**Kick-off: part-sensing clamp cylinder for take-out robots**

Builders of robot hands for injection moulding shops want a small pneumatic clamp gripper cylinder. Two face each other and clamp a moulding between their pads. Dropped or missed parts stop a press, so the unit must report a held part. They buy from stock, 3,000 a year.

**Grip**
- A pair holds 1.1 kg at 4 bar with a safety factor of four. Air runs up to 7 bar, where no unit may press harder than 90 N.
- Stroke 10 mm, closing at 300 mm/s. Each unit gets one outlet of a 3/2 valve, and opens in any attitude when it vents.
- Contact field at least 27 x 24 mm. Mouldings arrive at up to 100 °C, must not be marked, and may touch one corner only.
- The pad may turn 1.5° at most about the clamping direction.

**Signal**
- A 24 V input, 7 mA, closes with 8 N or less anywhere on the field. An empty stroke gives no signal.
- The two-pole keyed socket, 2.5 mm pitch, is up to 200 mm away.

**Fit**
- Retracted, without fitting and lead: 40 x 34 x 65 mm. Mass 105 g with lead.
- The bracket has two M4 threads 18 mm apart and may run on past the unit, so nothing may stand proud of the mounting face.
- The M5 air fitting has an 8 mm hexagon.

**Life:** 5 million cycles.

**Money and making**
- Works cost under €25, with €6,000 for all tooling.
- We are a small air-cylinder shop. We have no press tools, and fitters assemble by hand.
- A longer sister version will follow, read from outside by the usual 4 mm round sensors. New tooling should serve both.

---

**What the grip asks**

I take a friction of 0.75 between a soft pad and dry plastic, to be tested. Each pad must then press with 4 × 1.1 × 9.81 / (2 × 0.75) = 28.8 N at 4 bar. The other cases are full thrust at 7 bar on one corner, and the moulding's weight pulling sideways. I size for all 11 N of that on one pad.

**1. Bore 13 mm, air out, spring back**

- At 4 bar, 13 mm gives 53.1 N. The return spring and an estimated 3 N of seal drag take 13 N at full stroke.
- A 10 mm bore gives only 31.4 N before losses, so it fails. A 16 mm bore gives 141 N at 7 bar and presses far above 90 N.
- A double-acting cylinder needs a second air line, which the valve doesn't offer.
- The return spring is 0.75 mm stainless wire with 6 active coils, at 0.42 N/mm. Compressed 13.9 mm at rest it gives 5.8 N, against 3 N of drag and 0.6 N of moving weight.

**2. A pad set to one side**

A 35 mm pad centred on the rod would stand 9 mm proud of the mounting face. I move its centre 9.5 mm away from the bracket, so pad and carrier end 0.5 mm inside that face. The price is a moment on the rod.

The wear ring and the mouth of the front cover take it, 22.2 mm apart at full stroke. I reckon with greased guides at a friction of 0.1. Each pad's half of the moulding's weight, 5.4 N, hangs 37 mm ahead of the cover and costs 0.1 × 5.4 × (1 + 2 × 37 / 22.2) = 2.3 N. On a corner the strip's leg also bears 5.4 × 26.5 / 12.95 = 11 N and costs 1.1 N. This leaves (53.1 − 13 − 2.3 − 1.1) / (1 + 2 × 0.1 × 26.5 / 22.2) = 29.6 N. A 12 mm bore with the guides 7 mm closer would leave only 20.7 N there, so bore, body, rod and cover have the larger sizes.

**3. One profile for two versions**

The body is an aluminium 6063 extrusion, 17 x 29.5 mm, cut 39.5 mm long. A round tube with end caps needs no die, but it needs a separate mount and guide. The profile brings flat mounting faces, a guide slot in each narrow face and four slots for 4 mm sensors. The rear guide slot and the sensor slots stay empty here; the sensor slots serve the sister version.

The bore is blind with a 2 mm floor, so there is no rear cap to seal. The port sits in a recess 4.3 mm deep. Its floor lies 0.3 mm below the guide slot, which leaves the fitting an unbroken sealing face.

**4. A strip against turning**

A second guide rod would need another bore and more bearings in every body. A bent stainless strip in the extruded slot costs one laser-cut blank.

- Its leg is 3.7 mm wide with about 0.2 mm of play each side, 12.95 mm from the rod axis. The head can turn about 0.9° each way.
- 8 mm of leg stays in the slot at full stroke.
- With the moulding held at a corner stud, 11 × 26.5 = 292 N mm puts 22.5 N on the leg. At 15.4 mm below the foot's mid-plane this twists the 4.6 x 1.52 mm bend to about 122 MPa. Shared by two pads it is 61 MPa, but one pad may carry it all. Annealed 304 yields in shear at about 120 MPa and would leave no margin, so the strip is quarter-hard 304, which yields near 300 MPa.

**5. Piston, rod and cover**

- Piston and rod are one piece of stainless 303, which saves a joint. The cup seal's lips face the port, and the seal stays ahead of the port drilling.
- The phosphor bronze cover is the rod's bearing, the spring's seat and the forward stop. A press fit and a lugless ring hold it.
- The spring chamber breathes through two 1 mm holes in the cover. The seal therefore passes no hole when it is fitted.
- Thrust of 80 N on the farthest corner stud, 26.5 mm off axis, bends the rod with 2,120 N mm. At its drilled and flatted end the section modulus is about 18 mm³, so the stress is about 118 MPa. The moulding's 11 N sideways adds about 11 MPa.

**6. Sensing the part, not the stroke**

A magnetic sensor on the piston reports position, and an empty stroke can look like a thin part. I let the pad float 1.5 mm on the head and put a micro switch beneath it. Nothing presses the pad on an empty stroke, so the switch stays open.

- Two 4 mm pins, 10 mm apart, run in PTFE-lined bushes at the ends of 13.8 mm bores.
- The trip screw crosses 0.7 mm of gap, the switch trips 0.5 mm further, and 0.3 mm remains. The posts then stop the plate, so the switch bears only the small force of its own plunger.
- At the trip point the two pad springs give 2.35 N and the plunger 1.5 N. With a friction of 0.1 and the switch's offset, the pad's centre needs 4.1 N. A corner stud, 18.6 mm out, needs 4.1 / (1 − 2 × 0.1 × 18.6 / 13.8) = 5.6 N.

**7. A soft face that stands heat**

Silicone stands 100 °C and doesn't stain. It is moulded round a 2.66 mm stainless plate, with 1.9 mm over the plate and 71 low studs. A 2.4 mm hole lets a key reach the trip screw.

**Making 3,000 a year**

The tooling money goes into one extrusion die and one small rubber mould.

- Body: extruded, sawn, bored and milled, then honed and hard anodised for the seal and wear ring.
- Rod, cover and pins: turned. The rod is also ground, with an undercut at the shoulder for the wheel.
- Carrier: milled from 6061 bar, with both guide bores reamed in one set-up so that they are parallel.
- Strip and plate: laser cut, with one bend in the strip.
- Springs: coiled with closed ends.
- Bought: seal, wear ring, retaining ring, bushes, clips, screws, switch, sleeves, cable, plug and label.

**The lead**

Two 1.2 mm cores leave the switch downwards and enter a 2.8 mm sheath. It hangs in a free loop that takes up the stroke. It is tied to the robot's tool, which takes any pull.

**Assembly and service**

1. Fit seal and wear ring to the piston, grease them and slide the piston in. A 15° cone leads the lips into the bore.
2. Add spring, cover and ring.
3. Press the bushes into the carrier and screw the strip under it. Lower this head onto the rod's flats and tighten the M3 screw.
4. Set the pad springs round the posts, lower the finished pad, and push on the two clips from the switch's side.
5. Screw in the wired switch. Press the pad onto its stops, turn the trip screw until the switch clicks, then three quarters of a turn more.

All screws take medium thread locker. To change a pad, take off the switch, pull the clips and lift the pad out. Then set the trip screw again.

**Check against the brief**

- Payload 1.1 kg at 4 bar: not shown. The sum gives 29.6 N on a corner at full stroke against 28.8 N, too little to spare on estimated friction and seal drag. If the tests fall short, a return spring of lower rate must take less at full stroke. The friction of 0.75 on which the 28.8 N rests is to be tested. So is the guide friction, which may not pass 0.11: there (53.1 − 13 − 2.6 − 1.2) / (1 + 2 × 0.11 × 26.5 / 22.2) = 28.8 N are left. The sum also holds only while the wear ring guides. Once it has worn by about 0.01 mm, the rod bears on the inner end of the cover instead, 15 mm behind the mouth, and only (53.1 − 13 − 3.2 − 1.1) / (1 + 2 × 0.1 × 26.5 / 15) = 26.5 N are left. Before release the cover's bore must be opened by 0.2 mm behind its front 8 mm, so that the ring keeps guiding as it wears; the model doesn't have this yet.
- 90 N at 7 bar: met for the steady force. At most 92.9 − 5.8 = 87 N. The blow as the pad lands at 300 mm/s isn't in this; it must be measured, and the pad made softer if it passes 90 N.
- Stroke 10 mm: met. 300 mm/s: to be tested.
- Opening in any attitude: 5.8 N against 3.6 N, to be tested with the real seal.
- Contact field: met, 30 x 26.5 mm over the studs.
- 100 °C: the silicone stands it; the switch and lead behind the pad are to be tested. Marking: to be tested.
- One-corner contact: to be tested at the single M3 screw, whose preload must stop the head from tilting. The seat reaches 2.5 mm from the rod axis, so this takes 2,120 / 2.5 = 850 N. Rod, pins and plate stay at or below about 135 MPa.
- Turning: missed under load. The strip's play gives 0.9°, the pins' play 0.5° and the rod's play in the cover 0.1°. That uses up the 1.5°, and the strip also gives a little under load. Its leg must be cut wider, to suit the slot as extruded.
- Signal at 8 N: 5.6 N at a corner, to be tested. At a guide friction of 0.2 a corner needs about 9.5 N, so above 0.17 the pad springs must be softer.
- No signal when empty: to be tested, since a jolt as the rod starts or lands may press the pad in for a moment. The pads also must not meet. Each needs its 1.5 mm float within the stroke, so mouldings must be thicker than 3 mm. The brief names no thickness, so the buyer is still to be asked; thinner ones would need a shorter float.
- 24 V, 7 mA: the switch is rated far higher, so its contacts are to be tested at this small current.
- Socket at 200 mm: met, with a lead of about 320 mm.
- Size: met, 35.5 x 30 x 64.5 mm. Mass: about 101 g, to be weighed.
- Mounting face, M4 and M5 interfaces: met, with 4.3 mm holes 18 mm apart and an 11.6 mm recess for a hexagon 9.2 mm over its corners. Turned in its play, the pad still ends about 0.25 mm inside the face.
- 5 million cycles: to be tested.
- Sister version: met by the shared profile, whose 4.2 mm slots take the 4 mm sensors.
- Cost and tooling: not costed. The shared die, the laser-cut parts and the bought bushes serve them. 13 mm is an uncommon bore, so a source for its seal and wear ring is still to be found.

Weak spots, of which all but the last hold up the release:
- The grip opens if air fails. A fitting sheet, still to be written, must call for a non-return valve ahead of the robot's 3/2 valve to trap the air, for a time still to be tested; a torn hose still drops the moulding, so the robot must run behind a guard.
- There is no rod seal, so the spring chamber breathes the hall's air. The life test must run in such air; if dust cuts the life short, the cover needs a wiper and filtered vents.
- Whether the strip's quarter-hard 304 takes the tight bend is to be tried. Annealed, the bend would reach yield if one pad alone carries the moulding by a corner.
- Only 0.46 mm of wall is left between the ring groove and the sensor slots, and 0.35 mm between the bore and the mounting holes. The seal stops 10 mm short of those holes, so no pressure reaches either wall.

design.py (build123d, millimetres) builds the pieces and their assembly, and ends with product, the parts list, where each made piece names the folder of its shop programs. Its other words: bodies: what moves as one, the first standing still; joins: how the copies of a body hold; joints: a tree, each at 0 in the pose drawn; flexible: thin and springy; stops: copies that meet at the end of a range; followers: pushed along until they touch; springs: their two ends; cables: drawn only; order: each copy with the way it comes from, and how far; show: about six seconds of the product at work; stands: false if it is held, hung or bolted down; mounted: what a wall, door or bench holds; part_of: the larger machine; carries: the load of its use; yearly: how many are made in a year; spec: the ratings, loads, sizes and flows of such a product; drives: what moves each axis; tools: tool points with their payload.

FILE: design.py
"""Holding cylinder JD1310WD: 13 mm bore, 10 mm stroke, spring return, floating silicone pad with micro switch."""
import math

from build123d import *


# The rod axis is z, the port faces -y, and the +x face of the body is bolted to the robot's tool.
BORE = 13
STROKE = 10
FLOAT = 1.5  # travel of the pad on the carrier
BAR, MAX_BAR = 6, 7  # working and highest pressure
LEAD_IN = 0.3
M2, M3, M5 = 2, 3, 5
PITCH = {M2: 0.4, M3: 0.5, M5: 0.8}
M2_CLEAR, M3_CLEAR = 2.2, 3.4

# Body. The series shares one profile: its sensor slots serve the longer magnetic version, and stay empty on this one, which has no magnet.
BODY_W, BODY_D, BODY_L = 17, 29.5, 39.5
BODY_R, MOUTH_R = 0.8, 0.3
SENSOR_SLOT = (4.2, 2.1, 3.2)  # diameter, depth of its centre, mouth
SENSOR_PITCH = 15
GUIDE_SLOT = (4.4, 1.8, 3.6)  # the same three sizes for the strip
REAR_WALL = 2
PORT_Z = 4.6  # air port M5 x 0.8
PORT_CSK = 5.4
RECESS_W, RECESS_DEPTH = 11.6, 4.3  # its floor is the fitting's sealing face, and lies 0.3 below the slot
MOUNT_PITCH, MOUNT_Z = 18, BODY_L - 6  # for two ISO 4762 M4 screws
MOUNT_CBORE = 7.5
MOUNT_D, MOUNT_CBORE_DEPTH = 4.3, 4
SEAT_D = 14  # seat of the cover
CONE_ANGLE = 15  # runs from the seat into the bore with no ledge: it leads the seal's lips in and stops the cover
GROOVE_D, GROOVE_W, GROOVE_LIP = 14.6, 1.1, 0.9  # DIN 472 groove for a 14 mm bore
LABEL_W, LABEL_L, LABEL_T, LABEL_Z = 7, 24, 0.1, 3  # left blank
CONE_SLOPE = math.tan(math.radians(CONE_ANGLE))
CONE_L = (SEAT_D - BORE) / 2 / CONE_SLOPE

# Retaining ring and front cover. The cover is the rod's bearing; it is pressed into the seat until its taper meets the cone, and the ring secures it.
RING_T, RING_W, RING_GAP = 1, 1.2, 3.5  # it has no lugs, so it passes the rod with nearly 3 mm to spare
COVER_FLANGE, COVER_TAPER, COVER_NOSE_D, COVER_PRESS = 1.7, 0.4, 8.4, 0.03
VENT_D, VENT_PITCH = 1, 9.6  # the spring chamber breathes through the cover, so the seal passes no hole
RING_Z = BODY_L - GROOVE_LIP - GROOVE_W
SEAT_Z = RING_Z - COVER_FLANGE + COVER_TAPER

# Piston rod. The wear ring and the cover, 22 mm apart at full stroke, take the pad's moment; the steel stays 0.1 mm or more off the bore.
ROD_D, ROD_PLAY, ROD_OUT = 6, 0.04, 8.2  # its end lies in the carrier
ROD_FLATS, ROD_FLATS_L = 5, 2.5  # they key it in the carrier
ROD_THREAD_L, ROD_DRILL_L, ROD_CSK = 7.5, 9.5, 3.4
UNDERCUT_D, UNDERCUT_W = 5.6, 1.1  # run-out for the grinding wheel
BOSS_D, BOSS_L = 6, 1.5  # leaves room for the air under the piston
HEEL_D, COLLAR_D, COLLAR_L = 12, 12.4, 0.8  # the collars behind and ahead of the wear ring
WEAR_ID, WEAR_W, WEAR_GROOVE_W, WEAR_PLAY, WEAR_GAP = 11, 2, 2.1, 0.06, 1  # split ring 13 x 11 x 2; air passes its gap
SEAL_ID, SEAL_H, SEAL_GROOVE_W = 10, 2, 2.2  # groove for a 13 x 10 x 2 cup seal
SEAL_LIP, SEAL_HEEL, SEAL_EDGE, SEAL_BACK_D = 0.4, 0.8, 0.5, 12.84
SEAL_SQUEEZE, SEAL_STRETCH = 0.2, 0.1  # outer and inner lip, 17% of the section together
LAND_D, LAND_L = 12.7, 0.9
PILOT_D, PILOT_L = 9.3, 1.1  # centres the spring and ends the stroke
ROD_END_Z = BODY_L + ROD_OUT
ROD_L = ROD_END_Z - REAR_WALL
WEAR_GROOVE_Z = BOSS_L + COLLAR_L
SEAL_GROOVE_Z = WEAR_GROOVE_Z + WEAR_GROOVE_W + COLLAR_L
PISTON_L = SEAL_GROOVE_Z + SEAL_GROOVE_W + LAND_L
STOP_Z = REAR_WALL + PISTON_L + PILOT_L + STROKE
COVER_L = RING_Z - STOP_Z

# Return spring: 0.42 N/mm; 5.8 N retracted, against 3 N of seal drag at the most and 0.6 N of weight; just under 10 N extended.
# It works between 400 and 685 MPa, and stays 8.75 mm off solid.
RETURN_WIRE, RETURN_D, RETURN_COILS, RETURN_FREE = 0.75, 11.1, 6, 39.4
RETURN_Z = REAR_WALL + PISTON_L
RETURN_L = RING_Z - COVER_FLANGE - RETURN_Z

# Guide strip: its leg runs in the front guide slot with 0.2 mm of play each side and keeps the head from turning.
SHEET = 1.52
BEND_R = SHEET
BEND_RISE = BEND_R + SHEET
FOOT_W, FOOT_FRONT, FOOT_R = 15.5, -12.8, 1
FOOT_BACK, FOOT_HOLE, FOOT_PLAY = 11.5, 6.4, 0.2  # the rod passes through the foot, and the carrier's keel locates it
LEG_W, LEG_L, LEG_TIP_R = 3.7, 22.7, 1.5
NECK_W, NECK_L, NECK_TAPER = 4.6, 2, 2
RELIEF_W, RELIEF_PAST = 1.6, 0.9
STRIP_SCREWS = [(-4, side * 7.5) for side in (-1, 1)]
LEG_Y = -BODY_D / 2 + GUIDE_SLOT[1]
LEG_BEND_Y = LEG_Y + SHEET / 2 + BEND_R

# Micro switch, subminiature size: two M2 screws at 9.5 mm; it trips 0.5 mm in at 1.5 N, and bears 0.5 mm more
SWITCH_L, SWITCH_W, SWITCH_H = 19.8, 6.4, 9.7
SWITCH_CATCH = 0.8  # notches where its lid clips on
SWITCH_PITCH, SWITCH_HOLE, SWITCH_HOLE_Z = 9.5, 2.35, 2.8
HINGE_Y, HINGE_Z, HINGE_D, HINGE_SLOT = 6.5, 8.2, 1, (3.6, 2, 2.4)  # pivot hole and slot for a lever, which this type hasn't
PLUNGER_Y, PLUNGER_W, PLUNGER_T = 2.75, 3.2, 1.8
PLUNGER_FREE, PLUNGER_IN = 8.8, 2  # its top above the screw holes, and its length inside the case
TERMINAL_YS = (8.1, -0.7)  # common, normally open
TERMINAL_W, TERMINAL_T, TERMINAL_L = 2.2, 0.5, 3
SLEEVE_L, SLEEVE_WALL, SLEEVE_TAPER = 9.5, 0.35, 1.5
CORE_D, SHEATH_D = 1.2, 2.8
PLUG_L, PLUG_W, PLUG_H, PLUG_PITCH, PLUG_PIN = 12, 7, 5, 2.5, 1
HANK_X, HANK_Y, HANK_R, HANK_QUARTERS = 15.5, 39, 10, 14  # the rest of the lead, about 320 mm in all, lies coiled behind the body
PLUG_AT = (11, 20.5, PLUG_H / 2)

# Switch carrier
HEAD_INSET = 0.5  # carrier and pad are about flush with the mounting face; they end this far inside it, so that they pass a long bracket
CARRIER_X0, CARRIER_X1, CARRIER_W, CARRIER_H = -25, BODY_W / 2 - HEAD_INSET, 26, 10
CARRIER_WALL, CARRIER_R, SWITCH_SUNK = 1.8, 1.5, 0.4
FLOOR_T, SILL_X, SILL_T, SILL_R, BAY_R = 6, 4.5, 2, 2.5, 1.25  # the floor, its low end, and the corners of the switch's bay
SOCKET_L, SOCKET_PLAY, SOCKET_R = 2, 0.1, 1.25  # centres the rod's end and holds it by its flats
SWITCH_SCREW_Z, SWITCH_THREAD_L, SWITCH_DRILL_L = 3.5, 4.3, 5
CARRIER_L, CHANNEL_W = CARRIER_X1 - CARRIER_X0, CARRIER_W - 2 * CARRIER_WALL
CARRIER_Z = ROD_END_Z - SOCKET_L
SWITCH_FACE_X = CARRIER_X0 + SWITCH_SUNK
BAY_X = SWITCH_FACE_X + SWITCH_W
SWITCH_X = SWITCH_FACE_X + SWITCH_W / 2
SWITCH_Z = CARRIER_Z + SWITCH_SCREW_Z - SWITCH_HOLE_Z

# Pad and pad plate: the silicone is moulded on the primed plate, and its lip wraps the rim
PAD_L, PAD_W, PAD_H, PAD_R, PAD_EDGE_R, PAD_HEEL_R = 35, 30, 5.4, 5, 1.2, 0.5
PAD_X, PAD_GAP = CARRIER_X1 - PAD_L / 2, 3
PAD_WALL, PAD_LIP_T, PAD_LIP_W = 1, 0.8, 1.5
STUD_D, STUD_H, STUD_PITCH, STUD_COUNT = 2, 0.4, 3.5, (9, 8)
PLATE_T = 2.66
PAD_Z = CARRIER_Z + CARRIER_H + PAD_GAP
PLATE_Z = PAD_Z + PAD_LIP_T
PLATE_L, PLATE_W, PLATE_R = PAD_L - 2 * PAD_WALL, PAD_W - 2 * PAD_WALL, PAD_R - PAD_WALL
PAD_FACE_Z = PAD_Z + PAD_H + STUD_H

# Trip screw: with the plate pressed down on its stops, it is turned in until the switch clicks, and three quarters of a turn more
TRIP_SCREW_L, PLUNGER_TRAVEL = 3, 0.8
TRIP_ACCESS = 2.4  # hole in the silicone, in place of one stud
PLUNGER_OUT = SWITCH_HOLE_Z + PLUNGER_FREE - SWITCH_H
TRIP_TIP_Z = SWITCH_Z + SWITCH_H + PLUNGER_OUT + FLOAT - PLUNGER_TRAVEL

# Pad guides: each pin runs in two PTFE-lined bushes, at the ends of a bore 13.8 long through a post of the carrier.
# At a friction of 0.1 the switch trips with 4 N at the pad's centre and 6 N on a corner stud, which would lock only from 0.37.
# The clips hold the pad against its springs, and the tops of the posts take the clamping force.
GUIDE_PITCH, POST_D = 10, 7.2
GUIDES = [(PAD_X, side * GUIDE_PITCH / 2) for side in (-1, 1)]
KEEL_H = SHEET  # the posts run on under the floor as one keel
BUSH_D, BUSH_L, BUSH_PRESS = 5.5, 4, 0.03  # ISO 3547 wrapped bush 4 x 5.5 x 4, pressed in flush
PIN_D, PIN_PLAY, PIN_PRESS, PIN_HEAD_D, PIN_HEAD_L = 4, 0.08, 0.03, 5.2, 0.7
CLIP_GROOVE_D, CLIP_GROOVE_W, CLIP_D, CLIP_T, PIN_TIP = 3.2, 0.7, 7, 0.6, 1.2  # DIN 6799 3.2
POST_H = PLATE_Z - FLOAT - CARRIER_Z
KEEL_Z = CARRIER_Z - KEEL_H
PIN_L = PLATE_Z + PLATE_T - KEEL_Z + CLIP_T + PIN_TIP

# Pad springs: 0.23 N/mm and 0.9 N each
PAD_SPRING_WIRE, PAD_SPRING_D, PAD_SPRING_COILS, PAD_SPRING_FREE = 0.5, 8.6, 4.5, 11.7
PAD_SPRING_Z = CARRIER_Z + FLOOR_T
PAD_SPRING_L = PLATE_Z - PAD_SPRING_Z

UP = (Align.CENTER, Align.CENTER, Align.MIN)
DOWN = (Align.CENTER, Align.CENTER, Align.MAX)


def circles_at(part, z, d):
    """The round edges of diameter d at height z."""
    return [e for e in part.edges().filter_by(GeomType.CIRCLE) if abs(e.arc_center.Z - z) < 1e-4 and abs(2 * e.radius - d) < 1e-4]


def body_section():
    """The extruded profile: four sensor slots and two guide slots."""
    sensor_places = [Location((side * BODY_W / 2, end * SENSOR_PITCH / 2), 90 * side) for side in (-1, 1) for end in (-1, 1)]
    guide_places = [Location((0, -BODY_D / 2), 0), Location((0, BODY_D / 2), 180)]
    with BuildSketch() as section:
        RectangleRounded(BODY_W, BODY_D, BODY_R)
        corners = section.vertices()
        for places, (d, depth, mouth) in ((sensor_places, SENSOR_SLOT), (guide_places, GUIDE_SLOT)):
            with Locations(*places):
                Rectangle(mouth, 2 * depth, mode=Mode.SUBTRACT)
            with Locations(*[place * Pos(0, depth) for place in places]):
                Circle(d / 2, mode=Mode.SUBTRACT)
        on_outside = [v for v in section.vertices() if min(BODY_W / 2 - abs(v.X), BODY_D / 2 - abs(v.Y)) < 1e-4]
        fillet([v for v in on_outside if all(v.distance_to(c) > 1e-4 for c in corners)], MOUTH_R)
    return section.sketch


def make_body():
    port_face = Plane.XZ.offset(BODY_D / 2)
    label_face = Plane(origin=(-BODY_W / 2, 0, MOUNT_Z), x_dir=(0, 1, 0), z_dir=(-1, 0, 0))
    section = body_section()
    with BuildPart() as body:
        extrude(section, BODY_L)
        # blind bore, seat of the cover, ring groove, lead-in cone
        with Locations((0, 0, BODY_L)):
            CounterBoreHole(BORE / 2, SEAT_D / 2, BODY_L - SEAT_Z, BODY_L - REAR_WALL)
        with Locations((0, 0, BODY_L - GROOVE_LIP)):
            Cylinder(GROOVE_D / 2, GROOVE_W, align=DOWN, mode=Mode.SUBTRACT)
        with Locations((0, 0, SEAT_Z)):
            Cone(BORE / 2, SEAT_D / 2, CONE_L, align=DOWN, mode=Mode.SUBTRACT)
        chamfer(circles_at(body, BODY_L, SEAT_D), LEAD_IN)
        # arched recess for the fitting's hexagon, and the port
        with BuildSketch(port_face):
            SlotCenterToCenter(2 * PORT_Z, RECESS_W, rotation=90)
        extrude(amount=-RECESS_DEPTH, mode=Mode.SUBTRACT)
        with Locations(port_face.offset(-RECESS_DEPTH) * Pos(0, PORT_Z)):
            CounterSinkHole(M5 / 2, PORT_CSK / 2, BODY_D / 2 - RECESS_DEPTH, 90)
        # mounting holes
        with Locations(*[label_face * Pos(end * MOUNT_PITCH / 2, 0) for end in (-1, 1)]):
            CounterBoreHole(MOUNT_D / 2, MOUNT_CBORE / 2, MOUNT_CBORE_DEPTH, BODY_W)
    return body.part


def make_piston_rod():
    steps = [(BOSS_D, BOSS_L), (HEEL_D, COLLAR_L), (WEAR_ID, WEAR_GROOVE_W), (COLLAR_D, COLLAR_L), (SEAL_ID, SEAL_GROOVE_W), (LAND_D, LAND_L),
             (PILOT_D, PILOT_L), (UNDERCUT_D, UNDERCUT_W), (ROD_D - ROD_PLAY, ROD_L - PISTON_L - PILOT_L - UNDERCUT_W)]
    with BuildPart() as rod:
        z = 0
        for d, length in steps:
            with Locations((0, 0, z)):
                Cylinder(d / 2, length, align=UP)
            z += length
        chamfer(circles_at(rod, 0, BOSS_D) + circles_at(rod, BOSS_L, HEEL_D) + circles_at(rod, ROD_L, ROD_D - ROD_PLAY)
                + circles_at(rod, PISTON_L, LAND_D) + circles_at(rod, PISTON_L + PILOT_L, PILOT_D), LEAD_IN)
        with Locations((0, 0, ROD_L)):
            CounterSinkHole(M3 / 2, ROD_CSK / 2, ROD_THREAD_L, 60)
            Hole((M3 - PITCH[M3]) / 2, ROD_DRILL_L)
        with Locations(*[(0, side * (ROD_FLATS + ROD_D) / 2, ROD_L) for side in (-1, 1)]):
            Box(ROD_D, ROD_D, ROD_FLATS_L, align=DOWN, mode=Mode.SUBTRACT)
    return rod.part


def make_wear_ring():
    """Its gap points to +y, where the pad's moment doesn't press."""
    with BuildPart() as ring:
        Cylinder((BORE - WEAR_PLAY) / 2, WEAR_W, align=UP)
        chamfer(ring.edges().filter_by(GeomType.CIRCLE), LEAD_IN / 2)
        Hole(WEAR_ID / 2)
        Box(WEAR_GAP, BORE, WEAR_W, align=(Align.CENTER, Align.MIN, Align.MIN), mode=Mode.SUBTRACT)
    return ring.part


def make_piston_seal():
    """Cup seal; its lips point to -z, toward the port, and bear on the bore and the groove floor with narrow greased edges."""
    inner, outer = SEAL_ID / 2, SEAL_BACK_D / 2
    with BuildPart() as seal:
        with BuildSketch(Plane.XZ):
            Polygon((inner, 0), (inner + SEAL_LIP, 0), ((inner + outer) / 2, SEAL_H - SEAL_HEEL), (outer - SEAL_LIP, 0), (outer, 0),
                    (BORE / 2 + SEAL_SQUEEZE, SEAL_EDGE / 2), (outer, SEAL_EDGE), (outer, SEAL_H), (inner, SEAL_H),
                    (inner, SEAL_EDGE), (inner - SEAL_STRETCH, SEAL_EDGE / 2), align=None)
        revolve(axis=Axis.Z)
    return seal.part


def make_front_cover():
    """Its outer face is z = 0; the flange seats the spring, and the nose ends the stroke."""
    rim = (SEAT_D + COVER_PRESS) / 2
    with BuildPart() as cover:
        Cylinder(rim, COVER_FLANGE - COVER_TAPER, align=DOWN)
        with Locations((0, 0, -COVER_FLANGE)):
            Cone(rim - COVER_TAPER * CONE_SLOPE, rim, COVER_TAPER, align=UP)
        Cylinder(COVER_NOSE_D / 2, COVER_L, align=DOWN)
        Hole(ROD_D / 2)
        chamfer(circles_at(cover, -COVER_L, COVER_NOSE_D) + circles_at(cover, -COVER_L, ROD_D), LEAD_IN)
        with GridLocations(0, VENT_PITCH, 1, 2):
            Hole(VENT_D / 2)
    return cover.part


def make_retaining_ring():
    """As it sits in its groove; the gap points to +x."""
    with BuildPart() as ring:
        with BuildSketch():
            Circle(GROOVE_D / 2)
            Circle(GROOVE_D / 2 - RING_W, mode=Mode.SUBTRACT)
            Rectangle(GROOVE_D, RING_GAP, align=(Align.MIN, Align.CENTER), mode=Mode.SUBTRACT)
        extrude(amount=RING_T)
    return ring.part


def coil(outer, wire, length):
    with BuildPart() as spring:
        Cylinder(outer / 2, length, align=UP)
        Hole(outer / 2 - wire)
    return spring.part


def make_return_spring():
    return coil(RETURN_D, RETURN_WIRE, RETURN_L)


def make_pad_spring():
    return coil(PAD_SPRING_D, PAD_SPRING_WIRE, PAD_SPRING_L)


def make_label():
    with BuildPart() as label:
        with BuildSketch(Plane.YZ):
            RectangleRounded(LABEL_W, LABEL_L, 0.5, align=(Align.CENTER, Align.MIN))
        extrude(amount=-LABEL_T)
    return label.part


def foot_outline():
    with BuildSketch() as foot:
        with Locations((0, (FOOT_FRONT + FOOT_BACK) / 2)):
            RectangleRounded(FOOT_W, FOOT_BACK - FOOT_FRONT, FOOT_R)
        with Locations((0, LEG_BEND_Y)):
            Rectangle(NECK_W + 2 * RELIEF_W, FOOT_W, align=(Align.CENTER, Align.MAX), mode=Mode.SUBTRACT)
        with Locations(*[(side * (NECK_W + RELIEF_W) / 2, LEG_BEND_Y) for side in (-1, 1)]):
            SlotOverall(2 * RELIEF_PAST, RELIEF_W, rotation=90, mode=Mode.SUBTRACT)
        with Locations((PAD_X, 0)):
            SlotCenterToCenter(GUIDE_PITCH, POST_D + FOOT_PLAY, rotation=90, mode=Mode.SUBTRACT)
    return foot.sketch


def leg_outline():
    half = [(LEG_W / 2, -LEG_L), (LEG_W / 2, -NECK_L - NECK_TAPER), (NECK_W / 2, -NECK_L), (NECK_W / 2, -BEND_R)]
    with BuildSketch() as leg:
        Polygon(*half, *[(-x, z) for x, z in reversed(half)], align=None)
        fillet(leg.vertices().group_by(Axis.Y)[0], LEG_TIP_R)
    return leg.sketch


def make_guide_strip():
    """The underside of the foot is z = 0, and the rod axis is its origin; the leg hangs in the guide slot."""
    with BuildPart() as strip:
        extrude(foot_outline(), SHEET)
        Hole(FOOT_HOLE / 2, SHEET)
        with Locations(*STRIP_SCREWS):
            Hole(M2_CLEAR / 2, SHEET)
        with BuildSketch(Plane.YZ):
            with Locations((LEG_BEND_Y, -BEND_R)):
                Circle(BEND_RISE)
                Circle(BEND_R, mode=Mode.SUBTRACT)
                Rectangle(2 * BEND_RISE, 2 * BEND_RISE, align=(Align.MAX, Align.MIN), mode=Mode.INTERSECT)
        extrude(amount=NECK_W / 2, both=True)
        extrude(Plane.XZ.offset(-LEG_Y) * leg_outline(), SHEET / 2, both=True)
    return strip.part


def make_switch_carrier():
    """A channel with two guide posts on its floor; the underside is z = 0, and the rod axis is its origin."""
    middle = (CARRIER_X0 + CARRIER_X1) / 2
    with BuildPart() as carrier:
        with BuildSketch():
            with Locations((middle, 0)):
                RectangleRounded(CARRIER_L, CARRIER_W, CARRIER_R)
        extrude(amount=CARRIER_H)
        with BuildSketch(Plane.XZ) as side_view:
            with Locations((middle, CARRIER_H / 2)):
                Rectangle(CARRIER_L, CARRIER_H)
            fillet(side_view.vertices().group_by(Axis.Y)[-1].sort_by(Axis.X)[-1], CARRIER_R)
        extrude(amount=CARRIER_W, both=True, mode=Mode.INTERSECT)
        # channel, its low end, and the open bay for the switch
        with Locations((middle, 0, FLOOR_T)):
            Box(CARRIER_L, CHANNEL_W, CARRIER_H, align=UP, mode=Mode.SUBTRACT)
        for x, z, r in ((SILL_X + CARRIER_L / 2, SILL_T, SILL_R), (BAY_X - CARRIER_L / 2, 0, BAY_R)):
            with BuildSketch(Plane.XY.offset(z)):
                with Locations((x, 0)):
                    RectangleRounded(CARRIER_L, CHANNEL_W, r)
            extrude(amount=CARRIER_H, mode=Mode.SUBTRACT)
        # posts and keel, with the seats of the bushes
        with Locations(*GUIDES):
            Cylinder(POST_D / 2, POST_H, align=UP)
        with BuildSketch():
            with Locations((PAD_X, 0)):
                SlotCenterToCenter(GUIDE_PITCH, POST_D, rotation=90)
        extrude(amount=-KEEL_H)
        with Locations(*GUIDES):
            Hole(BUSH_D / 2)
        chamfer(carrier.edges().group_by(Axis.Z)[-1] + carrier.edges().group_by(Axis.Z)[0], LEAD_IN)
        # socket for the rod's end
        with BuildSketch():
            RectangleRounded(ROD_D - ROD_PLAY + SOCKET_PLAY, ROD_FLATS + SOCKET_PLAY, SOCKET_R)
        extrude(amount=SOCKET_L, mode=Mode.SUBTRACT)
        chamfer(carrier.edges(Select.LAST).group_by(Axis.Z)[0], LEAD_IN)
        # screw holes
        Hole(M3_CLEAR / 2)
        with Locations(*STRIP_SCREWS):
            Hole(M2 / 2)
        with Locations(*[Plane((BAY_X, side * SWITCH_PITCH / 2, SWITCH_SCREW_Z), z_dir=(-1, 0, 0)) for side in (-1, 1)]):
            Hole(M2 / 2, SWITCH_THREAD_L)
            Hole((M2 - PITCH[M2]) / 2, SWITCH_DRILL_L)
    return carrier.part


def make_guide_bush():
    with BuildPart() as bush:
        Cylinder((BUSH_D + BUSH_PRESS) / 2, BUSH_L, align=UP)
        chamfer(bush.edges().filter_by(GeomType.CIRCLE), LEAD_IN)
        Hole(PIN_D / 2)
    return bush.part


def make_guide_pin():
    """The face of its head that lies on the plate is z = 0; only the length inside the plate has the press fit."""
    shank = PIN_D - PIN_PLAY
    with BuildPart() as pin:
        Cylinder(PIN_HEAD_D / 2, PIN_HEAD_L, align=UP)
        Cylinder((PIN_D + PIN_PRESS) / 2, PLATE_T - LEAD_IN, align=DOWN)
        with Locations((0, 0, -PLATE_T)):
            Cone(shank / 2, (PIN_D + PIN_PRESS) / 2, LEAD_IN, align=UP)
        Cylinder(shank / 2, PIN_L, align=DOWN)
        chamfer(circles_at(pin, -PIN_L, shank), LEAD_IN)
        with Locations((0, 0, PIN_TIP - PIN_L)):
            Cylinder(PIN_D / 2, CLIP_GROOVE_W, align=UP, mode=Mode.SUBTRACT)
            Cylinder(CLIP_GROOVE_D / 2, CLIP_GROOVE_W, align=UP)
    return pin.part


def make_guide_clip():
    """DIN 6799 3.2; it opens toward +x."""
    with BuildPart() as clip:
        with BuildSketch():
            Circle(CLIP_D / 2)
            Circle(CLIP_GROOVE_D / 2, mode=Mode.SUBTRACT)
            Rectangle(CLIP_D, 2.7, align=(Align.MIN, Align.CENTER), mode=Mode.SUBTRACT)
        extrude(amount=CLIP_T)
    return clip.part


def make_pad_plate():
    """Its origin is on the rod axis."""
    with BuildPart() as plate:
        with BuildSketch():
            with Locations((PAD_X, 0)):
                RectangleRounded(PLATE_L, PLATE_W, PLATE_R)
        extrude(amount=PLATE_T)
        with Locations(*[(x, y, PLATE_T) for x, y in GUIDES]):
            CounterSinkHole(PIN_D / 2, PIN_D / 2 + LEAD_IN, PLATE_T, 90)
        with Locations((SWITCH_X, PLUNGER_Y)):
            Hole(M2 / 2)
    return plate.part


def make_pad():
    access = Vector(SWITCH_X - PAD_X, PLUNGER_Y)
    studs = [place for place in GridLocations(STUD_PITCH, STUD_PITCH, *STUD_COUNT) if (place.position - access).length > (STUD_D + TRIP_ACCESS) / 2]
    with BuildPart() as stud:
        Sphere((STUD_D**2 / 4 + STUD_H**2) / (2 * STUD_H), align=DOWN)
        split(bisect_by=Plane.XY.offset(-STUD_H))
    with BuildPart() as pad:
        with BuildSketch():
            RectangleRounded(PAD_L, PAD_W, PAD_R)
        extrude(amount=PAD_H)
        fillet(pad.edges().group_by(Axis.Z)[-1], PAD_EDGE_R)
        fillet(pad.edges().group_by(Axis.Z)[0], PAD_HEEL_R)
        with BuildSketch(Plane.XY.offset(PAD_LIP_T)):
            RectangleRounded(PLATE_L, PLATE_W, PLATE_R)
        extrude(amount=PLATE_T, mode=Mode.SUBTRACT)
        with BuildSketch():
            RectangleRounded(PLATE_L - 2 * PAD_LIP_W, PLATE_W - 2 * PAD_LIP_W, PLATE_R - PAD_LIP_W)
        extrude(amount=PAD_LIP_T, mode=Mode.SUBTRACT)
        with Locations(*[(x - PAD_X, y, PAD_LIP_T + PLATE_T) for x, y in GUIDES]):
            Cylinder(PIN_HEAD_D / 2, PIN_HEAD_L, align=UP, mode=Mode.SUBTRACT)
        with Locations(access):
            Hole(TRIP_ACCESS / 2)
        with Locations((0, 0, PAD_H + STUD_H)), Locations(*studs):
            add(stud.part)
    return pad.part


def make_switch_case():
    with BuildPart() as case:
        Box(SWITCH_W, SWITCH_L, SWITCH_H, align=UP)
        fillet(case.edges().filter_by(Axis.X), 0.4)
        with Locations(*[Plane.YZ * Pos(side * SWITCH_PITCH / 2, SWITCH_HOLE_Z) for side in (-1, 1)]):
            Hole(SWITCH_HOLE / 2)
        with Locations(*[(-SWITCH_W / 2, side * SWITCH_L / 2, SWITCH_H / 2) for side in (-1, 1)]):
            Box(2 * SWITCH_CATCH, 2 * SWITCH_CATCH, 1.5 * SWITCH_CATCH, mode=Mode.SUBTRACT)
        with Locations((0, HINGE_Y, SWITCH_H)):
            Box(*HINGE_SLOT, align=DOWN, mode=Mode.SUBTRACT)
        with Locations(Plane.YZ * Pos(HINGE_Y, HINGE_Z)):
            Hole(HINGE_D / 2)
        with Locations((0, PLUNGER_Y, SWITCH_H)):
            Box(PLUNGER_W + 0.1, PLUNGER_T + 0.1, PLUNGER_IN + PLUNGER_TRAVEL + 0.2, align=DOWN, mode=Mode.SUBTRACT)
        with Locations(*[(0, y, 0) for y in TERMINAL_YS]):
            Box(TERMINAL_W, TERMINAL_T, TERMINAL_L, align=DOWN)
    return case.part


def make_switch_plunger():
    with BuildPart() as plunger:
        Box(PLUNGER_W, PLUNGER_T, PLUNGER_IN + PLUNGER_OUT, align=UP)
        fillet(plunger.edges().filter_by(Axis.X).group_by(Axis.Z)[-1], 0.7)
    return plunger.part


def make_sleeve():
    """Heat-shrink sleeve, shrunk on the terminal and on the core below it."""
    with BuildPart() as sleeve:
        for wall, mode in ((SLEEVE_WALL, Mode.ADD), (0, Mode.SUBTRACT)):
            with BuildSketch():
                Ellipse(TERMINAL_W / 2 + 0.1 + wall, CORE_D / 2 + wall)
            extrude(amount=-TERMINAL_L, mode=mode)
            with BuildSketch(Plane.XY.offset(-TERMINAL_L)):
                Ellipse(TERMINAL_W / 2 + 0.1 + wall, CORE_D / 2 + wall)
            with BuildSketch(Plane.XY.offset(-TERMINAL_L - SLEEVE_TAPER)):
                Circle(CORE_D / 2 + wall)
            loft(mode=mode)
            with BuildSketch(Plane.XY.offset(-TERMINAL_L - SLEEVE_TAPER)):
                Circle(CORE_D / 2 + wall)
            extrude(amount=TERMINAL_L + SLEEVE_TAPER - SLEEVE_L, mode=mode)
    return sleeve.part


def make_plug():
    """Keyed two-pole plug; the lead enters at its origin, along +y."""
    with BuildPart() as plug:
        Box(PLUG_W, PLUG_L, PLUG_H, align=(Align.CENTER, Align.MIN, Align.CENTER))
        fillet(plug.edges().filter_by(Axis.Y), 0.6)
        with Locations((0, PLUG_L, PLUG_H / 2)):
            Box(PLUG_PITCH, PLUG_L / 2, PLUG_PIN, align=(Align.CENTER, Align.MAX, Align.MIN))
        with Locations(*[Plane((side * PLUG_PITCH / 2, PLUG_L, 0), z_dir=(0, 1, 0)) for side in (-1, 1)]):
            Hole(PLUG_PIN / 2, PLUG_L / 2)
    return plug.part


def pan_screw(length):
    """ISO 7045 M2."""
    with BuildPart() as screw:
        Cylinder(2, 1.6, align=UP)
        fillet(screw.edges().group_by(Axis.Z)[-1], 0.85)
        Cylinder(M2 / 2, length, align=DOWN)
        with BuildSketch(Plane.XY.offset(1.6)):
            Rectangle(2.1, 0.5)
            Rectangle(0.5, 2.1)
        extrude(amount=-1, mode=Mode.SUBTRACT)
    return screw.part


def make_switch_screw():
    return pan_screw(10)


def make_strip_screw():
    return pan_screw(6)


def make_trip_screw():
    """ISO 4026 M2 x 3."""
    with BuildPart() as screw:
        Cylinder(M2 / 2, TRIP_SCREW_L, align=DOWN)
        chamfer(screw.edges().group_by(Axis.Z)[0], 0.25)
        with BuildSketch():
            RegularPolygon(0.9 / 2, 6, major_radius=False)
        extrude(amount=-1.2, mode=Mode.SUBTRACT)
    return screw.part


def make_carrier_screw():
    """ISO 4762 M3 x 10."""
    with BuildPart() as screw:
        Cylinder(5.5 / 2, 3, align=UP)
        chamfer(screw.edges().group_by(Axis.Z)[-1], 0.25)
        Cylinder(M3 / 2, 10, align=DOWN)
        with BuildSketch(Plane.XY.offset(3)):
            RegularPolygon(2.5 / 2, 6, major_radius=False)
        extrude(amount=-1.5, mode=Mode.SUBTRACT)
    return screw.part


if __name__ == "__main__":
    guide_bush, guide_pin, guide_clip, pad_spring = make_guide_bush(), make_guide_pin(), make_guide_clip(), make_pad_spring()
    strip_screw, switch_screw, sleeve = make_strip_screw(), make_switch_screw(), make_sleeve()
    assembly = Compound(children=[
        Location() * make_body(),  # Body-1
        Location((-BODY_W / 2, 0, LABEL_Z)) * make_label(),  # Label-1
        Location((0, 0, REAR_WALL)) * make_piston_rod(),  # Piston rod-1
        Location((0, 0, REAR_WALL + WEAR_GROOVE_Z + (WEAR_GROOVE_W - WEAR_W) / 2)) * make_wear_ring(),  # Wear ring-1
        Location((0, 0, REAR_WALL + SEAL_GROOVE_Z + SEAL_GROOVE_W - SEAL_H)) * make_piston_seal(),  # Piston seal-1
        Location((0, 0, RETURN_Z)) * make_return_spring(),  # Return spring-1
        Location((0, 0, RING_Z)) * make_front_cover(),  # Front cover-1
        Location((0, 0, RING_Z), 90) * make_retaining_ring(),  # Retaining ring-1
        Location((0, 0, CARRIER_Z - SHEET)) * make_guide_strip(),  # Guide strip-1
        Location((0, 0, CARRIER_Z)) * make_switch_carrier(),  # Switch carrier-1
        Location((0, 0, CARRIER_Z + FLOOR_T)) * make_carrier_screw(),  # Carrier screw-1
        *[Location((x, y, CARRIER_Z - SHEET), (180, 0, 0)) * strip_screw for x, y in STRIP_SCREWS],  # Strip screw
        *[Location((x, y, z)) * guide_bush for z in (KEEL_Z, CARRIER_Z + POST_H - BUSH_L) for x, y in GUIDES],  # Guide bush
        *[Location((x, y, PLATE_Z + PLATE_T)) * guide_pin for x, y in GUIDES],  # Guide pin
        *[Location((x, y, KEEL_Z - CLIP_T)) * guide_clip for x, y in GUIDES],  # Guide clip
        *[Location((x, y, PAD_SPRING_Z)) * pad_spring for x, y in GUIDES],  # Pad spring
        Location((0, 0, PLATE_Z)) * make_pad_plate(),  # Pad plate-1
        Location((SWITCH_X, PLUNGER_Y, TRIP_TIP_Z + TRIP_SCREW_L)) * make_trip_screw(),  # Trip screw-1
        Location((PAD_X, 0, PAD_Z)) * make_pad(),  # Pad-1
        Location((SWITCH_X, 0, SWITCH_Z)) * make_switch_case(),  # Switch case-1
        Location((SWITCH_X, PLUNGER_Y, SWITCH_Z + SWITCH_H - PLUNGER_IN)) * make_switch_plunger(),  # Switch plunger-1
        *[Location((SWITCH_FACE_X, side * SWITCH_PITCH / 2, CARRIER_Z + SWITCH_SCREW_Z), (0, -90, 0)) * switch_screw for side in (-1, 1)],  # Switch screw
        *[Location((SWITCH_X, y, SWITCH_Z)) * sleeve for y in TERMINAL_YS],  # Sleeve
        Location(PLUG_AT, 90) * make_plug(),  # Plug-1
    ])

DOWNWARD, UPWARD = [0, 0, -1], [0, 0, 1]
SHEATH_START = (-20.2, 2.3, 15)  # both cores run on inside the sheath to the plug's two poles; from here they are one cable
TERMINAL_Z = SWITCH_Z - TERMINAL_L
HANK = [["frame", [HANK_X - HANK_R * math.cos(k * math.pi / 2), HANK_Y + HANK_R * math.sin(k * math.pi / 2), SHEATH_D * (0.75 + k / 4)],
         [math.sin(k * math.pi / 2), math.cos(k * math.pi / 2), SHEATH_D / (2 * math.pi * HANK_R)]] for k in range(HANK_QUARTERS + 1)]
AREA = math.pi * BORE**2 / 4
MEETS_PART = 7.5  # stroke at which the pad is set to touch the moulding
SPRING_AND_SEAL = 13  # newtons lost at full stroke; a grip at the pad's centre loses about a tenth more in the greased guides
CORNER_STUD = [PAD_X + (STUD_COUNT[0] - 1) * STUD_PITCH / 2, (STUD_COUNT[1] - 1) * STUD_PITCH / 2, PAD_FACE_Z]
SWITCH = "subminiature micro switch, pin plunger, normally open, 1 A 250 V"
product = {
    "name": "Holding cylinder JD1310WD with silicone pad and micro switch",
    "yearly": 3000,
    "pieces": {
        "Body": {"folder": "body", "material": "aluminium 6063-T6", "finish": "#5f7a7c anodised aluminium"},
        "Piston rod": {"folder": "piston_rod", "material": "stainless steel 303", "finish": "stainless steel"},
        "Front cover": {"folder": "front_cover", "material": "phosphor bronze", "finish": "bronze"},
        "Return spring": {"folder": "return_spring", "material": "stainless steel 304", "finish": "stainless steel"},
        "Guide strip": {"folder": "guide_strip", "material": "stainless steel 304", "finish": "stainless steel"},  # quarter-hard sheet
        "Switch carrier": {"folder": "switch_carrier", "material": "aluminium 6061-T6", "finish": "aluminium"},
        "Guide pin": {"folder": "guide_pin", "material": "stainless steel 303", "finish": "stainless steel"},
        "Pad spring": {"folder": "pad_spring", "material": "stainless steel 304", "finish": "stainless steel"},
        "Pad plate": {"folder": "pad_plate", "material": "stainless steel 304", "finish": "stainless steel"},
        "Pad": {"folder": "pad", "material": "silicone", "finish": "#eceaf2 rubber"},  # milky and translucent
        "Piston seal": {"bought": "cup seal 13 x 10 x 2 NBR", "material": "rubber NBR", "finish": "black rubber"},
        "Wear ring": {"bought": "split piston wear ring 13 x 11 x 2", "material": "acetal (POM)", "finish": "black plastic", "flexible": True},
        "Retaining ring": {"bought": "lugless retaining ring for a 14 mm bore, section 1.2 x 1", "material": "spring steel", "finish": "blackened steel", "flexible": True},
        "Guide bush": {"bought": "PTFE-lined wrapped bush ISO 3547, 4 x 5.5 x 4", "material": "PTFE", "finish": "zinc steel", "grams": 0.3},  # a steel back under the PTFE
        "Guide clip": {"bought": "DIN6799 3.2"},
        "Label": {"bought": "self-adhesive label 24 x 7", "material": "PET", "finish": "white plastic"},
        "Carrier screw": {"bought": "ISO4762 M3x10", "finish": "zinc steel"},
        "Strip screw": {"bought": "ISO7045 M2x6"},
        "Switch screw": {"bought": "ISO7045 M2x10"},
        "Trip screw": {"bought": "ISO4026 M2x3"},
        "Switch case": {"bought": SWITCH, "material": "PBT-GF30", "finish": "#35353a plastic", "grams": 1.8},
        "Switch plunger": {"bought": SWITCH, "material": "acetal (POM)", "finish": "white plastic", "grams": 0.05},
        "Sleeve": {"bought": "heat-shrink sleeve 2.4 x 9.5", "material": "TPE", "finish": "black rubber"},
        "Plug": {"bought": "keyed 2-pole plug, 2.5 mm pitch, 3 A", "material": "PA6", "finish": "black plastic", "grams": 0.6},
    },
    "bodies": {
        "frame": ["Body-1", "Label-1", "Front cover-1", "Retaining ring-1", "Return spring-1", "Plug-1"],
        "rod": ["Piston rod-1", "Wear ring-1", "Piston seal-1", "Guide strip-1", "Switch carrier-1", "Carrier screw-1", "Strip screw-1", "Strip screw-2",
                "Guide bush-1", "Guide bush-2", "Guide bush-3", "Guide bush-4", "Pad spring-1", "Pad spring-2",
                "Switch case-1", "Switch screw-1", "Switch screw-2", "Sleeve-1", "Sleeve-2"],
        "pad": ["Pad plate-1", "Pad-1", "Guide pin-1", "Guide pin-2", "Guide clip-1", "Guide clip-2", "Trip screw-1"],
        "plunger": ["Switch plunger-1"],
    },
    "joins": [
        ["Label-1", "Body-1", "glue"],
        ["Front cover-1", "Body-1", "press"],
        ["Retaining ring-1", "Body-1", "snap"],
        ["Piston seal-1", "Piston rod-1", "snap"],  # stretched over the collars into its groove
        ["Wear ring-1", "Piston rod-1", "snap"],
        *[[f"Guide bush-{k}", "Switch carrier-1", "press"] for k in (1, 2, 3, 4)],
        *[[f"Guide pin-{k}", "Pad plate-1", "press"] for k in (1, 2)],
        *[[f"Guide clip-{k}", f"Guide pin-{k}", "snap"] for k in (1, 2)],
        ["Pad-1", "Pad plate-1", "overmould"],
        ["Sleeve-1", "Switch case-1", "press"],  # shrunk by heat over the soldered core and its terminal
        ["Sleeve-2", "Switch case-1", "press"],  # shrunk likewise
        # the screws go in with medium thread locker, which a hand tool undoes
        ["Carrier screw-1", "Piston rod-1", "glue"],
        ["Trip screw-1", "Pad plate-1", "glue"],
        *[[f"{screw}-{k}", "Switch carrier-1", "glue"] for screw in ("Strip screw", "Switch screw") for k in (1, 2)],
    ],
    "joints": [
        {"name": "stroke", "type": "slide", "on": "frame", "moves": "rod", "at": [0, 0, RING_Z], "axis": UPWARD, "range": [0, STROKE]},
        {"name": "touch", "type": "slide", "on": "rod", "moves": "pad", "at": [PAD_X, 0, PLATE_Z], "axis": DOWNWARD, "range": [0, FLOAT]},
        {"name": "trip", "type": "slide", "on": "rod", "moves": "plunger", "at": [SWITCH_X, PLUNGER_Y, SWITCH_Z + SWITCH_H], "axis": DOWNWARD, "range": [0, PLUNGER_TRAVEL]},
    ],
    "stops": [
        {"joint": "stroke", "at": 0, "between": ["Piston rod-1", "Body-1"]},
        {"joint": "stroke", "at": STROKE, "between": ["Piston rod-1", "Front cover-1"]},
        {"joint": "touch", "at": 0, "between": ["Guide clip-1", "Switch carrier-1"]},
        {"joint": "touch", "at": FLOAT, "between": ["Pad plate-1", "Switch carrier-1"]},
    ],
    "followers": [{"joint": "trip", "between": ["Switch plunger-1", "Trip screw-1"], "toward": -1}],
    "springs": [
        {"copy": "Return spring-1", "from": ["frame", [0, 0, RETURN_Z + RETURN_L]], "to": ["rod", [0, 0, RETURN_Z]]},
        *[{"copy": f"Pad spring-{k}", "from": ["rod", [x, y, PAD_SPRING_Z]], "to": ["pad", [x, y, PLATE_Z]]} for k, (x, y) in enumerate(GUIDES, 1)],
    ],
    "drives": [{"joint": "stroke", "by": ["Body-1", "Piston rod-1"], "rated": round(AREA * BAR / 10 - SPRING_AND_SEAL), "peak": round(AREA * MAX_BAR / 10 - SPRING_AND_SEAL), "speed": 300}],
    "tools": [{"on": "Pad-1", "at": [PAD_X, 0, PAD_FACE_Z], "payload_kg": 1.1}],  # what two opposed cylinders hold between them
    # Air: 2 to 7 bar from the robot's 3/2 valve, through the M5 port, to the piston. Venting it is the stop: the spring retracts the pad.
    # 24 V DC from the robot's controller, 7 mA: plug pole 1, red core, normally open terminal, switch, common terminal, black core,
    # plug pole 2, the controller's "part held" input. The controller fuses this rail. There is no motor, brake, encoder or board.
    # The coil and the plug are tied to the robot's tool, which takes any pull on the lead; here they count as frame
    "cables": [
        {"d": CORE_D, "finish": "black plastic", "through": [
            ["rod", [SWITCH_X, TERMINAL_YS[0], TERMINAL_Z], DOWNWARD], ["rod", [SWITCH_X, TERMINAL_YS[0], SWITCH_Z - SLEEVE_L], DOWNWARD],
            ["rod", [-20, 5, 23.5], [0.2, -0.45, -1]], ["rod", [SHEATH_START[0] + 0.6, SHEATH_START[1] + 0.2, SHEATH_START[2]], [0.1, 0.1, -1]]]},
        {"d": CORE_D, "finish": "#d8283c plastic", "through": [
            ["rod", [SWITCH_X, TERMINAL_YS[1], TERMINAL_Z], DOWNWARD], ["rod", [SWITCH_X, TERMINAL_YS[1], SWITCH_Z - SLEEVE_L], DOWNWARD],
            ["rod", [-22.3, 1, 24], [0, 0.2, -1]], ["rod", [SHEATH_START[0] - 0.6, SHEATH_START[1] - 0.2, SHEATH_START[2]], [0.2, 0.1, -1]]]},
        {"d": SHEATH_D, "finish": "black rubber", "through": [
            ["rod", list(SHEATH_START), [0.25, 0.25, -1]], ["rod", [-8.5, 17.6, 3], [0.6, 0.75, -0.3]], *HANK,
            ["frame", [HANK_X + HANK_R, 31, 11], [-0.1, -1, -0.3]], ["frame", list(PLUG_AT), [-1, 0, 0]]]},
    ],
    # Bore, seal, wear ring, rod and guide slot are greased at fitting.
    "order": [
        {"put": ["Body-1"]},
        {"group": "piston", "steps": [
            {"put": ["Piston rod-1"]},
            {"put": ["Piston seal-1"], "from": DOWNWARD, "travel": 10},
            {"put": ["Wear ring-1"], "from": DOWNWARD, "travel": 8}]},
        {"put": ["@piston"], "from": UPWARD, "travel": 42},
        {"put": ["Return spring-1"], "from": UPWARD, "travel": 42},
        {"put": ["Front cover-1"], "from": UPWARD, "travel": 29},
        {"put": ["Retaining ring-1"], "from": UPWARD, "travel": 12},
        {"group": "head", "steps": [
            {"put": ["Switch carrier-1"]},
            {"put": ["Guide bush-1", "Guide bush-2"], "from": DOWNWARD, "travel": 6},
            {"put": ["Guide bush-3", "Guide bush-4"], "from": UPWARD, "travel": 6},
            {"put": ["Guide strip-1"], "from": DOWNWARD, "travel": 6},
            {"put": ["Strip screw-1", "Strip screw-2"], "from": DOWNWARD, "travel": 10}]},
        {"put": ["@head"], "from": UPWARD, "travel": 28},
        {"put": ["Carrier screw-1"], "from": UPWARD, "travel": 18},
        {"put": ["Pad spring-1", "Pad spring-2"], "from": UPWARD, "travel": 12},
        {"group": "pad", "steps": [
            {"put": ["Pad plate-1"]},
            {"put": ["Guide pin-1", "Guide pin-2"], "from": UPWARD, "travel": 22},
            {"put": ["Pad-1"], "from": UPWARD, "travel": 10}]},
        {"put": ["@pad"], "from": UPWARD, "travel": 20},
        {"put": ["Guide clip-1", "Guide clip-2"], "from": [-1, 0, 0], "travel": 20},
        {"group": "switch", "steps": [
            {"put": ["Switch case-1", "Switch plunger-1"]},
            {"put": ["Sleeve-1", "Sleeve-2"], "from": DOWNWARD, "travel": 8}]},
        {"put": ["@switch"], "from": [-1, 0, 0], "travel": 12},
        {"put": ["Switch screw-1", "Switch screw-2"], "from": [-1, 0, 0], "travel": 14},
        {"put": ["Trip screw-1"], "from": UPWARD, "travel": 8},
        {"put": ["Label-1"], "from": [-1, 0, 0], "travel": 5},
        {"put": ["Plug-1"], "from": UPWARD, "travel": 10},
    ],
    # An empty stroke leaves the switch open. Then the pad meets a moulding and stands still while the rod runs on and trips the switch;
    # it holds, the valve vents, and the springs return pad and rod.
    "show": [
        {"move": {"stroke": STROKE}, "seconds": 0.9},
        {"move": {"stroke": 0}, "seconds": 0.9},
        {"move": {"stroke": MEETS_PART}, "seconds": 0.9},
        {"move": {"stroke": MEETS_PART + FLOAT, "touch": FLOAT}, "seconds": 0.8},
        {"move": {"stroke": MEETS_PART + FLOAT}, "seconds": 0.9},
        {"move": {"stroke": MEETS_PART, "touch": 0}, "seconds": 0.8},
        {"move": {"stroke": 0}, "seconds": 0.9},
    ],
    "carries": [{"on": ["Pad-1"], "newtons": round(AREA * MAX_BAR / 10)}],
    "stands": False,
    "mounted": ["Body-1"],
    "part_of": "hand of a take-out robot for injection moulding",
    "spec": {
        "grams": 101,
        "volts": 24,
        "mates": [["Body-1", "M5"]],
        "flows": [{"of": "air", "bar": MAX_BAR, "in": [0, RECESS_DEPTH - BODY_D / 2 + 1, PORT_Z], "out": [0, (BORE + BOSS_D) / 4, REAR_WALL + BOSS_L / 2], "bore": 2}],
        "work": [{"drive": "stroke", "by": "fluid", "out": "stroke", "travel": STROKE, "newtons": 61, "rated": round(AREA * BAR / 10)}],
        # The pad takes the payload's weight sideways, and the whole thrust on any one stud.
        "loads": [{"in": "Body-1", "bar": MAX_BAR}, {"on": "Pad-1", "newtons": 11, "way": [0, -1, 0], "at": [PAD_X, 0, PAD_FACE_Z]},
                  {"on": "Pad-1", "newtons": round(AREA * MAX_BAR / 10 - SPRING_AND_SEAL), "way": DOWNWARD, "at": CORNER_STUD}],
    },
}
